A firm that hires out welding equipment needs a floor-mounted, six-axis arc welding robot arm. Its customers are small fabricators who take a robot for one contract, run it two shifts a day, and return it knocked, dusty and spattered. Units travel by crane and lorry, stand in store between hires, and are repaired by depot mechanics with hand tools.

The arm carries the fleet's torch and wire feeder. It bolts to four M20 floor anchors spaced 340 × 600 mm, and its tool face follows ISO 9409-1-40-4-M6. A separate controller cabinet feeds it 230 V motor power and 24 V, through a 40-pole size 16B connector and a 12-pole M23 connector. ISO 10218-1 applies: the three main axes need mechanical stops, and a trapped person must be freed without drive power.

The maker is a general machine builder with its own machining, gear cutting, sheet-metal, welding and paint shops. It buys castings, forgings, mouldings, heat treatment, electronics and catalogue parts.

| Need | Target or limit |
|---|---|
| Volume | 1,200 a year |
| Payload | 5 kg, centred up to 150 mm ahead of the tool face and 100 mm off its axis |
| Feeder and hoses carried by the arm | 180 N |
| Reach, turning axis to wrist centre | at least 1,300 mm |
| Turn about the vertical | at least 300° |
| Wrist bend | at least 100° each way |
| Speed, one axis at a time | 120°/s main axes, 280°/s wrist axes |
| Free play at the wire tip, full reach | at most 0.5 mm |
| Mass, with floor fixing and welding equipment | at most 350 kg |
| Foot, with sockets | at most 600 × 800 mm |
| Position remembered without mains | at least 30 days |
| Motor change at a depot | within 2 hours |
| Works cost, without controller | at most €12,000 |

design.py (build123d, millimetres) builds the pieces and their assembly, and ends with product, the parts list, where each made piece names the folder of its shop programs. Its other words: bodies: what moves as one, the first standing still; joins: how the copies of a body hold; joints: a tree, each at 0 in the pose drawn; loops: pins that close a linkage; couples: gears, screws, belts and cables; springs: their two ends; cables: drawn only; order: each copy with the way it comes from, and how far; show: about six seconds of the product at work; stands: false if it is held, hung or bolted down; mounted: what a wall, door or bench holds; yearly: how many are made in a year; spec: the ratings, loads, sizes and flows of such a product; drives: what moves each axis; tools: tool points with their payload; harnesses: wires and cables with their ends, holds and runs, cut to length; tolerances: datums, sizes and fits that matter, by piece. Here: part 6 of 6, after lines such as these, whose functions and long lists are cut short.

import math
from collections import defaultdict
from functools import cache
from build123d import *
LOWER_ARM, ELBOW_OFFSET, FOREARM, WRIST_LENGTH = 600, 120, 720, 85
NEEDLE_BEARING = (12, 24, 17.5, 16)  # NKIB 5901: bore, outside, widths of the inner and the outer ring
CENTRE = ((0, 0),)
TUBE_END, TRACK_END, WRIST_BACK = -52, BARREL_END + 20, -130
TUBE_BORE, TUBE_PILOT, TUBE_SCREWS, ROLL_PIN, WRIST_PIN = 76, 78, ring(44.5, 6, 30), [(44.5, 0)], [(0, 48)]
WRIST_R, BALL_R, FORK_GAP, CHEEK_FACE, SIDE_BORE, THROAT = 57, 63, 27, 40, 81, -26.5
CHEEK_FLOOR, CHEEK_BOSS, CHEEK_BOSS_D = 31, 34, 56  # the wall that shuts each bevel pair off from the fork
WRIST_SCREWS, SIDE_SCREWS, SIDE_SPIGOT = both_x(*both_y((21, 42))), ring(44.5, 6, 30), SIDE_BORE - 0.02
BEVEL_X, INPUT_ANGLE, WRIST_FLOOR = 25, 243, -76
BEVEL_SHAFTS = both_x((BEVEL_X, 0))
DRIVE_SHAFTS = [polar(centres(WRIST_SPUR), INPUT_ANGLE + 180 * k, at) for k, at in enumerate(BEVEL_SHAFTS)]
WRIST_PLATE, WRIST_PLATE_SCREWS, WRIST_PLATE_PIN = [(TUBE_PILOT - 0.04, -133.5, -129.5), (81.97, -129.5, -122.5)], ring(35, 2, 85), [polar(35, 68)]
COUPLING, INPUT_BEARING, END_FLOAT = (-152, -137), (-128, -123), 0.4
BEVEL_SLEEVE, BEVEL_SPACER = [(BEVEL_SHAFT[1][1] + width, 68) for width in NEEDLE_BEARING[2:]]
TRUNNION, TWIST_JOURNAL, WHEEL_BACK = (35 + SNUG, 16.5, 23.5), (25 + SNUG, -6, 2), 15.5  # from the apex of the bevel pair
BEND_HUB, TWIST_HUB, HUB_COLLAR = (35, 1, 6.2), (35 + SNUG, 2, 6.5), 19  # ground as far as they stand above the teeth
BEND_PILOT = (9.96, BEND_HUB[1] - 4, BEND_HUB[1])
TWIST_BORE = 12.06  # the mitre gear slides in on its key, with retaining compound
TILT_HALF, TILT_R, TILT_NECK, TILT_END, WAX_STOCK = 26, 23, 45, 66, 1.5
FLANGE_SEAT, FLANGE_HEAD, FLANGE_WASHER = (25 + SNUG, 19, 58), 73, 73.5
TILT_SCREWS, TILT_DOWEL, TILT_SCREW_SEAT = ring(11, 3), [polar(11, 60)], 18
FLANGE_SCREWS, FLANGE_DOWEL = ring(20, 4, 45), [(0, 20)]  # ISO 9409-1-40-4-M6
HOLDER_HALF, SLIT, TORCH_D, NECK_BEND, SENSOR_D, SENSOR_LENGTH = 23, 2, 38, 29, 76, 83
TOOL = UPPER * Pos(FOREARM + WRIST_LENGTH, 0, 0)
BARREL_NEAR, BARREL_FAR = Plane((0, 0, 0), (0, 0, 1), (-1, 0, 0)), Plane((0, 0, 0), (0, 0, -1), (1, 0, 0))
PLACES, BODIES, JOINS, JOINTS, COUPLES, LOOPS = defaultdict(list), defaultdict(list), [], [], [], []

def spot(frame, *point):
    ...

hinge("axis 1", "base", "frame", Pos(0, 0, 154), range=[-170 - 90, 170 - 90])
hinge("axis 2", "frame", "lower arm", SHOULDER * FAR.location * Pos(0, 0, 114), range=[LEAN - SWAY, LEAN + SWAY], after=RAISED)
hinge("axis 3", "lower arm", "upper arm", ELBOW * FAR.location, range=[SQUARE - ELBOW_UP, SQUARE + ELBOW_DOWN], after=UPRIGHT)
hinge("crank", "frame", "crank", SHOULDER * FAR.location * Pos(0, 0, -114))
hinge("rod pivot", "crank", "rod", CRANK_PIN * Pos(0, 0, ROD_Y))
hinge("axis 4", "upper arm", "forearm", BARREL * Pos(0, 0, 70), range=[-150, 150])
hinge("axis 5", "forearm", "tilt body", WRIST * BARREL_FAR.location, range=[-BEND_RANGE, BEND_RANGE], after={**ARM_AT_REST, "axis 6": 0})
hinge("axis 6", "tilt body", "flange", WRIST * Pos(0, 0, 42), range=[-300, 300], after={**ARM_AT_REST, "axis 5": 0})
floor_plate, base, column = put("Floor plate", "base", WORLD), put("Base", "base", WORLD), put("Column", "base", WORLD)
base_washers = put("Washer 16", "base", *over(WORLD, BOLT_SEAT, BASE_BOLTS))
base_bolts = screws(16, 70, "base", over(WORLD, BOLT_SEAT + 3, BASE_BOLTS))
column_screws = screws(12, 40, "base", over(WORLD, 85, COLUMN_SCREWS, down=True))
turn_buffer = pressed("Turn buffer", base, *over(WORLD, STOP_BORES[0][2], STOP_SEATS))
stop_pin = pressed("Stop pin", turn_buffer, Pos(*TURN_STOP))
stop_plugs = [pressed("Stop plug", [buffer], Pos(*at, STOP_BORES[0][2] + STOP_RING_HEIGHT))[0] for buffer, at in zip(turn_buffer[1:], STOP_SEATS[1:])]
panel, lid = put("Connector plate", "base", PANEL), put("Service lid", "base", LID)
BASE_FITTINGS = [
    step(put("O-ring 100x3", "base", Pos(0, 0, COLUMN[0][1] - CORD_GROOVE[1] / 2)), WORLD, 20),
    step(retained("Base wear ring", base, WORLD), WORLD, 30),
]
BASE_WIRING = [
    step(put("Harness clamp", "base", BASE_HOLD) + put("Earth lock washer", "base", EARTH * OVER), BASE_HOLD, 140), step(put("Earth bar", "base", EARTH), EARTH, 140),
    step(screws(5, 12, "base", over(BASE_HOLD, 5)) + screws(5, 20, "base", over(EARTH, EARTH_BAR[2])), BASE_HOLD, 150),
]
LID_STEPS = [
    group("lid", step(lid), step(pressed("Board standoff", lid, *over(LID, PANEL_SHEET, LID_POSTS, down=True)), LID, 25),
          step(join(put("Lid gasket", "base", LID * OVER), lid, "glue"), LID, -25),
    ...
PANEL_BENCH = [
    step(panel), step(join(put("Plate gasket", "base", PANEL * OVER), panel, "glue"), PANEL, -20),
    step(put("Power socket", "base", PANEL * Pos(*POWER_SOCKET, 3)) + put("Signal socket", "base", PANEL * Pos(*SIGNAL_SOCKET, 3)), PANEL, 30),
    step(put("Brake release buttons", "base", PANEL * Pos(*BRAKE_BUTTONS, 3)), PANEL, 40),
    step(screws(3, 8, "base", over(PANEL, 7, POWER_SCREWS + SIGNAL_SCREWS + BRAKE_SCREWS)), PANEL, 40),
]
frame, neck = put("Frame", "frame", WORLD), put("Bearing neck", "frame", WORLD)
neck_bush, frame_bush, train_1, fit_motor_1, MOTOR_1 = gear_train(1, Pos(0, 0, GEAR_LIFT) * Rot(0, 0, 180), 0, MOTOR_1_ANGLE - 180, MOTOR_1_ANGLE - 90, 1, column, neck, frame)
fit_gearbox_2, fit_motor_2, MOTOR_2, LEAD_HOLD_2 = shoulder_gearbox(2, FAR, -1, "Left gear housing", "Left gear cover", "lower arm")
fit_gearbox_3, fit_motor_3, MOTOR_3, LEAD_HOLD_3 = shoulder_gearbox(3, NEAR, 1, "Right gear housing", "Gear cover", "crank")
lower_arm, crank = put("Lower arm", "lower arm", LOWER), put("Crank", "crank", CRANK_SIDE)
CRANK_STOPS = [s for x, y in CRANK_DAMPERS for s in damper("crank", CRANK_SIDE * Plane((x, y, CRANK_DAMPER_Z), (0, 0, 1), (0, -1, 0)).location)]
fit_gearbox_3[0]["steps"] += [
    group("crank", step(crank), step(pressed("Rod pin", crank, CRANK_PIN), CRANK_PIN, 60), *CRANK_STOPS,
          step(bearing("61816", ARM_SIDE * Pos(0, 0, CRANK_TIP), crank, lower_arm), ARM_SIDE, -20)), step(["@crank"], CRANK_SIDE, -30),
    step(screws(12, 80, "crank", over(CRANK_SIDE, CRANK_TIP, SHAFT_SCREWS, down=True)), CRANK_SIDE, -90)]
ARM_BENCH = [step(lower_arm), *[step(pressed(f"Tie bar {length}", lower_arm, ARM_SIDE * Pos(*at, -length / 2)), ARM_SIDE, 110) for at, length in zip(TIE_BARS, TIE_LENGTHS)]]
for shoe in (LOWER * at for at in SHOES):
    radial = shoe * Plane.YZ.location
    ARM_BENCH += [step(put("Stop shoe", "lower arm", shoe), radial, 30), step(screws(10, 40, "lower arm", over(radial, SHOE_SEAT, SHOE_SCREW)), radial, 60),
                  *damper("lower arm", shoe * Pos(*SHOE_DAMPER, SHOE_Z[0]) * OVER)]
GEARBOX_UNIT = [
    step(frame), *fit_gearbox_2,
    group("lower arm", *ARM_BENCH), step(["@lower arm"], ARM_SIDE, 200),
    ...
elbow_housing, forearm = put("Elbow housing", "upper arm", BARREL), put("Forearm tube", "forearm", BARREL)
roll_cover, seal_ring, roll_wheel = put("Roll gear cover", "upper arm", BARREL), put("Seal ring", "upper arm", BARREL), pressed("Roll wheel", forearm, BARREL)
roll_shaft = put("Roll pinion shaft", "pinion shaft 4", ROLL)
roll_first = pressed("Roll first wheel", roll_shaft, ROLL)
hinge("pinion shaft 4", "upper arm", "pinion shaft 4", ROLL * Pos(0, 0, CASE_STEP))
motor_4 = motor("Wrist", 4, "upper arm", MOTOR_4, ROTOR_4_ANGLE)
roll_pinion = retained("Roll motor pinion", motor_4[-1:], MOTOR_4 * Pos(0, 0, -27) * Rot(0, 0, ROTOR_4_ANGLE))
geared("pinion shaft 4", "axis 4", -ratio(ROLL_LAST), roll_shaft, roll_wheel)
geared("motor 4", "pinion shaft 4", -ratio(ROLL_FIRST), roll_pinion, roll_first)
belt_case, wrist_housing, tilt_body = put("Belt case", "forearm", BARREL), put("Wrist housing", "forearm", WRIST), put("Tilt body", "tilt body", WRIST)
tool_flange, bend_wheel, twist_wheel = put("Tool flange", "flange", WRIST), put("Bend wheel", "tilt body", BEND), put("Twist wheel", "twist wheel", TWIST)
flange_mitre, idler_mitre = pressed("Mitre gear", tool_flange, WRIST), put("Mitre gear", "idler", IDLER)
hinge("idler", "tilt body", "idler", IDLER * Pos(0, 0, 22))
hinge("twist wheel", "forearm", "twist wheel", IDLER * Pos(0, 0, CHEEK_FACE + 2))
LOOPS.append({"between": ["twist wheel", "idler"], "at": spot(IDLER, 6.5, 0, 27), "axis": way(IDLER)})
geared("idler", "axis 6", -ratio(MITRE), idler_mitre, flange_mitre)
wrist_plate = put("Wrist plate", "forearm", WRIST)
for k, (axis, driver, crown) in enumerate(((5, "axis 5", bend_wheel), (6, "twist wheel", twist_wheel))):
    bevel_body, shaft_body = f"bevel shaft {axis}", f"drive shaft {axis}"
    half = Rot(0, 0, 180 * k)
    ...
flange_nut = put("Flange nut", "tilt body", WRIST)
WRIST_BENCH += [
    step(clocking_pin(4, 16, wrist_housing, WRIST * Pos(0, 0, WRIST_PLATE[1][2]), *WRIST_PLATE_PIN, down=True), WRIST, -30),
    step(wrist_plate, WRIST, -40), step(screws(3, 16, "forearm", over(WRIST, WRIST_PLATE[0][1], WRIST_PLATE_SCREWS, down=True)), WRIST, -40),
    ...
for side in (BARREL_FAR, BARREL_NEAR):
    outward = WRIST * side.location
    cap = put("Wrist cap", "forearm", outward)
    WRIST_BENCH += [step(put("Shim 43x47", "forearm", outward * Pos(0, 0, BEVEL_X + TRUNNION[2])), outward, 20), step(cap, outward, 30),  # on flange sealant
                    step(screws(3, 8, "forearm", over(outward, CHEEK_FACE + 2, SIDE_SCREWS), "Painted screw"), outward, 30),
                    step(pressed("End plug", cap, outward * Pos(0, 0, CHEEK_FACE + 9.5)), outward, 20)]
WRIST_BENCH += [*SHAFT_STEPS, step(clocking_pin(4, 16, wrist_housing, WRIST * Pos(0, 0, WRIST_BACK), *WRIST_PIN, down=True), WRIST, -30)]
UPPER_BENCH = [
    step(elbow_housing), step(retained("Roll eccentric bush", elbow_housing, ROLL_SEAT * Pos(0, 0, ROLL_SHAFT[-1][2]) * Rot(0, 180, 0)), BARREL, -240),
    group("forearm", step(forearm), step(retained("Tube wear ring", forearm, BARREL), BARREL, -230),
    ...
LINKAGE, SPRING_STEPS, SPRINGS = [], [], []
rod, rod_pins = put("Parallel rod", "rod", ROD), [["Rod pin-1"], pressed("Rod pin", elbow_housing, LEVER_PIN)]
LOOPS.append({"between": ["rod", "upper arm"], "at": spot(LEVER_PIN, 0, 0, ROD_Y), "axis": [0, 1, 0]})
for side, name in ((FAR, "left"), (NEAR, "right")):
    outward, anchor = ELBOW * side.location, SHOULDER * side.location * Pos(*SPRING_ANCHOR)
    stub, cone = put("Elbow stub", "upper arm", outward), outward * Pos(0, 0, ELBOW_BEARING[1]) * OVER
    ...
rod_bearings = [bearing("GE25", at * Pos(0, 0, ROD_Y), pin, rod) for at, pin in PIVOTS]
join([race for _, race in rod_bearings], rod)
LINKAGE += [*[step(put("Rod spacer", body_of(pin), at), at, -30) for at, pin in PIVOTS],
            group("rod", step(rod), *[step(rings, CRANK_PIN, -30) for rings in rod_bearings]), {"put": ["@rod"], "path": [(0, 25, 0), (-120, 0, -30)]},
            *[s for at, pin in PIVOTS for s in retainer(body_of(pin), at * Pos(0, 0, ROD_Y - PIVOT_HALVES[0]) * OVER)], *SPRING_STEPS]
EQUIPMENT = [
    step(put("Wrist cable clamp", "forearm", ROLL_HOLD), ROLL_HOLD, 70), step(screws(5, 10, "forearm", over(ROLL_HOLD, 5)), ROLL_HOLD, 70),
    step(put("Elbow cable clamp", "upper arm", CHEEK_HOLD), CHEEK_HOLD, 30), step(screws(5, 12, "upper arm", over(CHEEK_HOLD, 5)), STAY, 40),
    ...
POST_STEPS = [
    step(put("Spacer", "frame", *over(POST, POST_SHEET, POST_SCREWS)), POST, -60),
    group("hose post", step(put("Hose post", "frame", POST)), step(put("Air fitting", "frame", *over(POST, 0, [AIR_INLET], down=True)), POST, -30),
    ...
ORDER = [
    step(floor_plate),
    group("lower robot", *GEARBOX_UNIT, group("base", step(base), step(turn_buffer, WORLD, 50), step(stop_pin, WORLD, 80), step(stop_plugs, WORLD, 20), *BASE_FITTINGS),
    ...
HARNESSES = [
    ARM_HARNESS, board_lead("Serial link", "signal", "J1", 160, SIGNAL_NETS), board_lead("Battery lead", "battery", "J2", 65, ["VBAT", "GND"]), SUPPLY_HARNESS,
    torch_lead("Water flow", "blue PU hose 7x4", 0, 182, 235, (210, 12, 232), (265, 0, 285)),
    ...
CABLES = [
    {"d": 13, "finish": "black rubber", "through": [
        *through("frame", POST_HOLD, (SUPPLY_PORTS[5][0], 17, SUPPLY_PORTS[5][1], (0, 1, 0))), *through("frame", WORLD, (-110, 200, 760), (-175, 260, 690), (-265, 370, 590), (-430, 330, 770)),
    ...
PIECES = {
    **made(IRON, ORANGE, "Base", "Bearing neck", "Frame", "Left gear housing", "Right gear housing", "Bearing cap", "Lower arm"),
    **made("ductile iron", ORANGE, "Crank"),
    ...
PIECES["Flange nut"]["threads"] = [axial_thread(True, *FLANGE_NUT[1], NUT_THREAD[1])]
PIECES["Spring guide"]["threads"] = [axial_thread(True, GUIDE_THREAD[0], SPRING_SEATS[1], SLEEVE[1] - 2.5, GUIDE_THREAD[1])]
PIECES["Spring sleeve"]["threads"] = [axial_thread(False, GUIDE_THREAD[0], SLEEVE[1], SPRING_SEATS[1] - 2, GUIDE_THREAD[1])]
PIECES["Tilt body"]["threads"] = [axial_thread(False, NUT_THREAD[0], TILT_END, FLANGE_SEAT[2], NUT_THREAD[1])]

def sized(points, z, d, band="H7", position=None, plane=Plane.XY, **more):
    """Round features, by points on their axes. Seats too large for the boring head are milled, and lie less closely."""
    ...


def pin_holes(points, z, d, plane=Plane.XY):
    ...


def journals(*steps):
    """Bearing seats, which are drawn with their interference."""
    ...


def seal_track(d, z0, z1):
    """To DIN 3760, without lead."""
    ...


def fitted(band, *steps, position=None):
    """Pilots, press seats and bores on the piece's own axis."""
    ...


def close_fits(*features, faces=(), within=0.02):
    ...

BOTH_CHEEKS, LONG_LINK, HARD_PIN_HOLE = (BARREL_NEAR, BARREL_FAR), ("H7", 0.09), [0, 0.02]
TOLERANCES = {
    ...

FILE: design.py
    "Wrist housing": close_fits(sized(BEVEL_SHAFTS, WRIST_FLOOR + 4, 26), sized(BEVEL_SHAFTS, 8 - BEVEL_SPACER[0], NEEDLE_BEARING[1]), sized(DRIVE_SHAFTS, WRIST_FLOOR + 3, 19),
                                sized(CENTRE, WRIST_BACK + 4, 82), *[sized(CENTRE, z, d, plane=side) for side in BOTH_CHEEKS for z, d in ((CHEEK_FACE - 1, SIDE_BORE), (CHEEK_FLOOR, 47))],
                                pin_holes(WRIST_PIN, WRIST_BACK + 4, 4), pin_holes(WRIST_PLATE_PIN, WRIST_PLATE[1][2] + 4, 4)),
    "Wrist plate": close_fits(sized(DRIVE_SHAFTS, INPUT_BEARING[1] - 2, 24), fitted("h7", *WRIST_PLATE), pin_holes(WRIST_PLATE_PIN, INPUT_BEARING[0], 4)),
    "Wrist cap": close_fits(sized(CENTRE, CHEEK_FACE + 5, 47), sized(CENTRE, CHEEK_FACE - 1, SIDE_SPIGOT, "h6"), sized(CENTRE, CHEEK_FACE + 12, 36, "H8")),

    "Bend wheel": close_fits(journals(TRUNNION), seal_track(*BEND_HUB), fitted("h8", BEND_PILOT), sized(TILT_DOWEL, 5, 4, HARD_PIN_HOLE)),
    "Twist wheel": close_fits(journals(TRUNNION, TWIST_HUB, TWIST_JOURNAL), sized(CENTRE, 0, TWIST_BORE, position=0.02)),
    "Tilt body": close_fits(*[sized(CENTRE, FLANGE_SEAT[1] + 3, 37, plane=plane) for plane in (Plane.XY, BARREL_NEAR)], sized(CENTRE, TILT_HALF - 3, 10, plane=BARREL_FAR),
                            pin_holes(TILT_DOWEL, TILT_HALF - 4, 4, BARREL_FAR)),
    "Tool flange": close_fits(sized(CENTRE, 40, FLANGE_SEAT[0], "js6"), sized(CENTRE, 40, 12), sized(CENTRE, FLANGE_HEAD - 3, 28, "h9"), sized(CENTRE, WRIST_LENGTH - 3, 25),
                              sized(CENTRE, WRIST_LENGTH - 3, 50, "h8"), pin_holes(FLANGE_DOWEL, WRIST_LENGTH - 3, 6), faces=[(0, 10, FLANGE_SEAT[1]), (0, 13, FLANGE_SEAT[2])]),
    "Flange nut": close_fits(sized(CENTRE, FLANGE_HEAD - 3, 37, "H8")),
    "Flange spacer": close_fits(sized(CENTRE, 40, 36.9, "h10"), faces=[(17.5, 0, FLANGE_SEAT[1] + 7), (17.5, 0, FLANGE_SEAT[2] - 7)]),
    "Pinion spacer": close_fits(fitted("h9", (25.9, *BEVEL_SPACER)), faces=[(11.5, 0, z) for z in BEVEL_SPACER]),
    "Pinion sleeve": close_fits(fitted("H10", (10.1, *BEVEL_SLEEVE)), faces=[(6, 0, z) for z in BEVEL_SLEEVE]),
    "Torch holder": close_fits(sized(CENTRE, -60, TORCH_D + 0.05, "H8", 0.1, Plane.YZ)),
    "together": [["Frame", "Right gear housing"]],
}
MAIN_DRIVE = {"rated": 585, "peak": 1300, "speed": 120, "brake": True}  # 4.8 N m through 131:1, less 6.5% for the two stages and the seals
product = {
    "name": "Six-axis arc welding robot arm",
    "yearly": 1200,
    "pieces": PIECES,
    "bodies": dict(BODIES),
    "joins": JOINS,
    "joints": JOINTS,
    "loops": LOOPS,
    "couples": COUPLES,
    "springs": SPRINGS,
    "drives": [
        *[{"joint": f"axis {n}", "by": [f"Main motor stator-{n}", f"Main motor rotor-{n}"], **MAIN_DRIVE} for n in (1, 2)],
        {"joint": "axis 3", "by": ["Main motor stator-3", "Main motor rotor-3"], **MAIN_DRIVE, "with": "axis 2"},
        {"joint": "axis 4", "by": ["Wrist motor stator-1", "Wrist motor rotor-1"], "rated": 32, "peak": 90, "speed": 280, "brake": True},
        {"joint": "axis 5", "by": ["Wrist motor stator-2", "Wrist motor rotor-2"], "rated": 25, "peak": 60, "speed": 280, "brake": True},
        {"joint": "axis 6", "by": ["Wrist motor stator-3", "Wrist motor rotor-3"], "rated": 8, "peak": 20, "speed": 280, "brake": True, "with": "axis 5"},
    ],
    "tools": [{"on": "Tool flange-1", "at": spot(TOOL, 0, 0, 0), "payload_kg": 5}],
    "harnesses": HARNESSES,
    "cables": CABLES,
    "tolerances": TOLERANCES,
    "order": ORDER,
    "show": [
        {"move": {"axis 1": -25, "axis 2": 42, "axis 3": -12, "axis 4": 25, "axis 5": 5, "axis 6": -30}, "seconds": 1.5},
        {"move": {"axis 1": 25, "axis 2": 48, "axis 3": -24, "axis 4": -25, "axis 5": 15, "axis 6": 30}, "seconds": 2.5, "steady": True},
        {"move": {"axis 1": 10, "axis 2": 20, "axis 3": 25, "axis 4": 0, "axis 5": -60, "axis 6": 0}, "seconds": 0.8},
        {"move": {"axis 1": 0, "axis 2": 25, "axis 3": -50, "axis 5": 60}, "seconds": 1},
        {"move": {"axis 2": 0, "axis 3": 0, "axis 5": 0}, "seconds": 0.7},
    ],
    "stands": False,
    "mounted": ["Floor plate-1"],
    # 227 kg of robot, the floor plate of 54 kg, and an estimated 20 kg of welding equipment with its brackets
    "spec": {"grams": 301000, "loads": [{"on": "Feeder shelf-1", "newtons": 180}]},
}
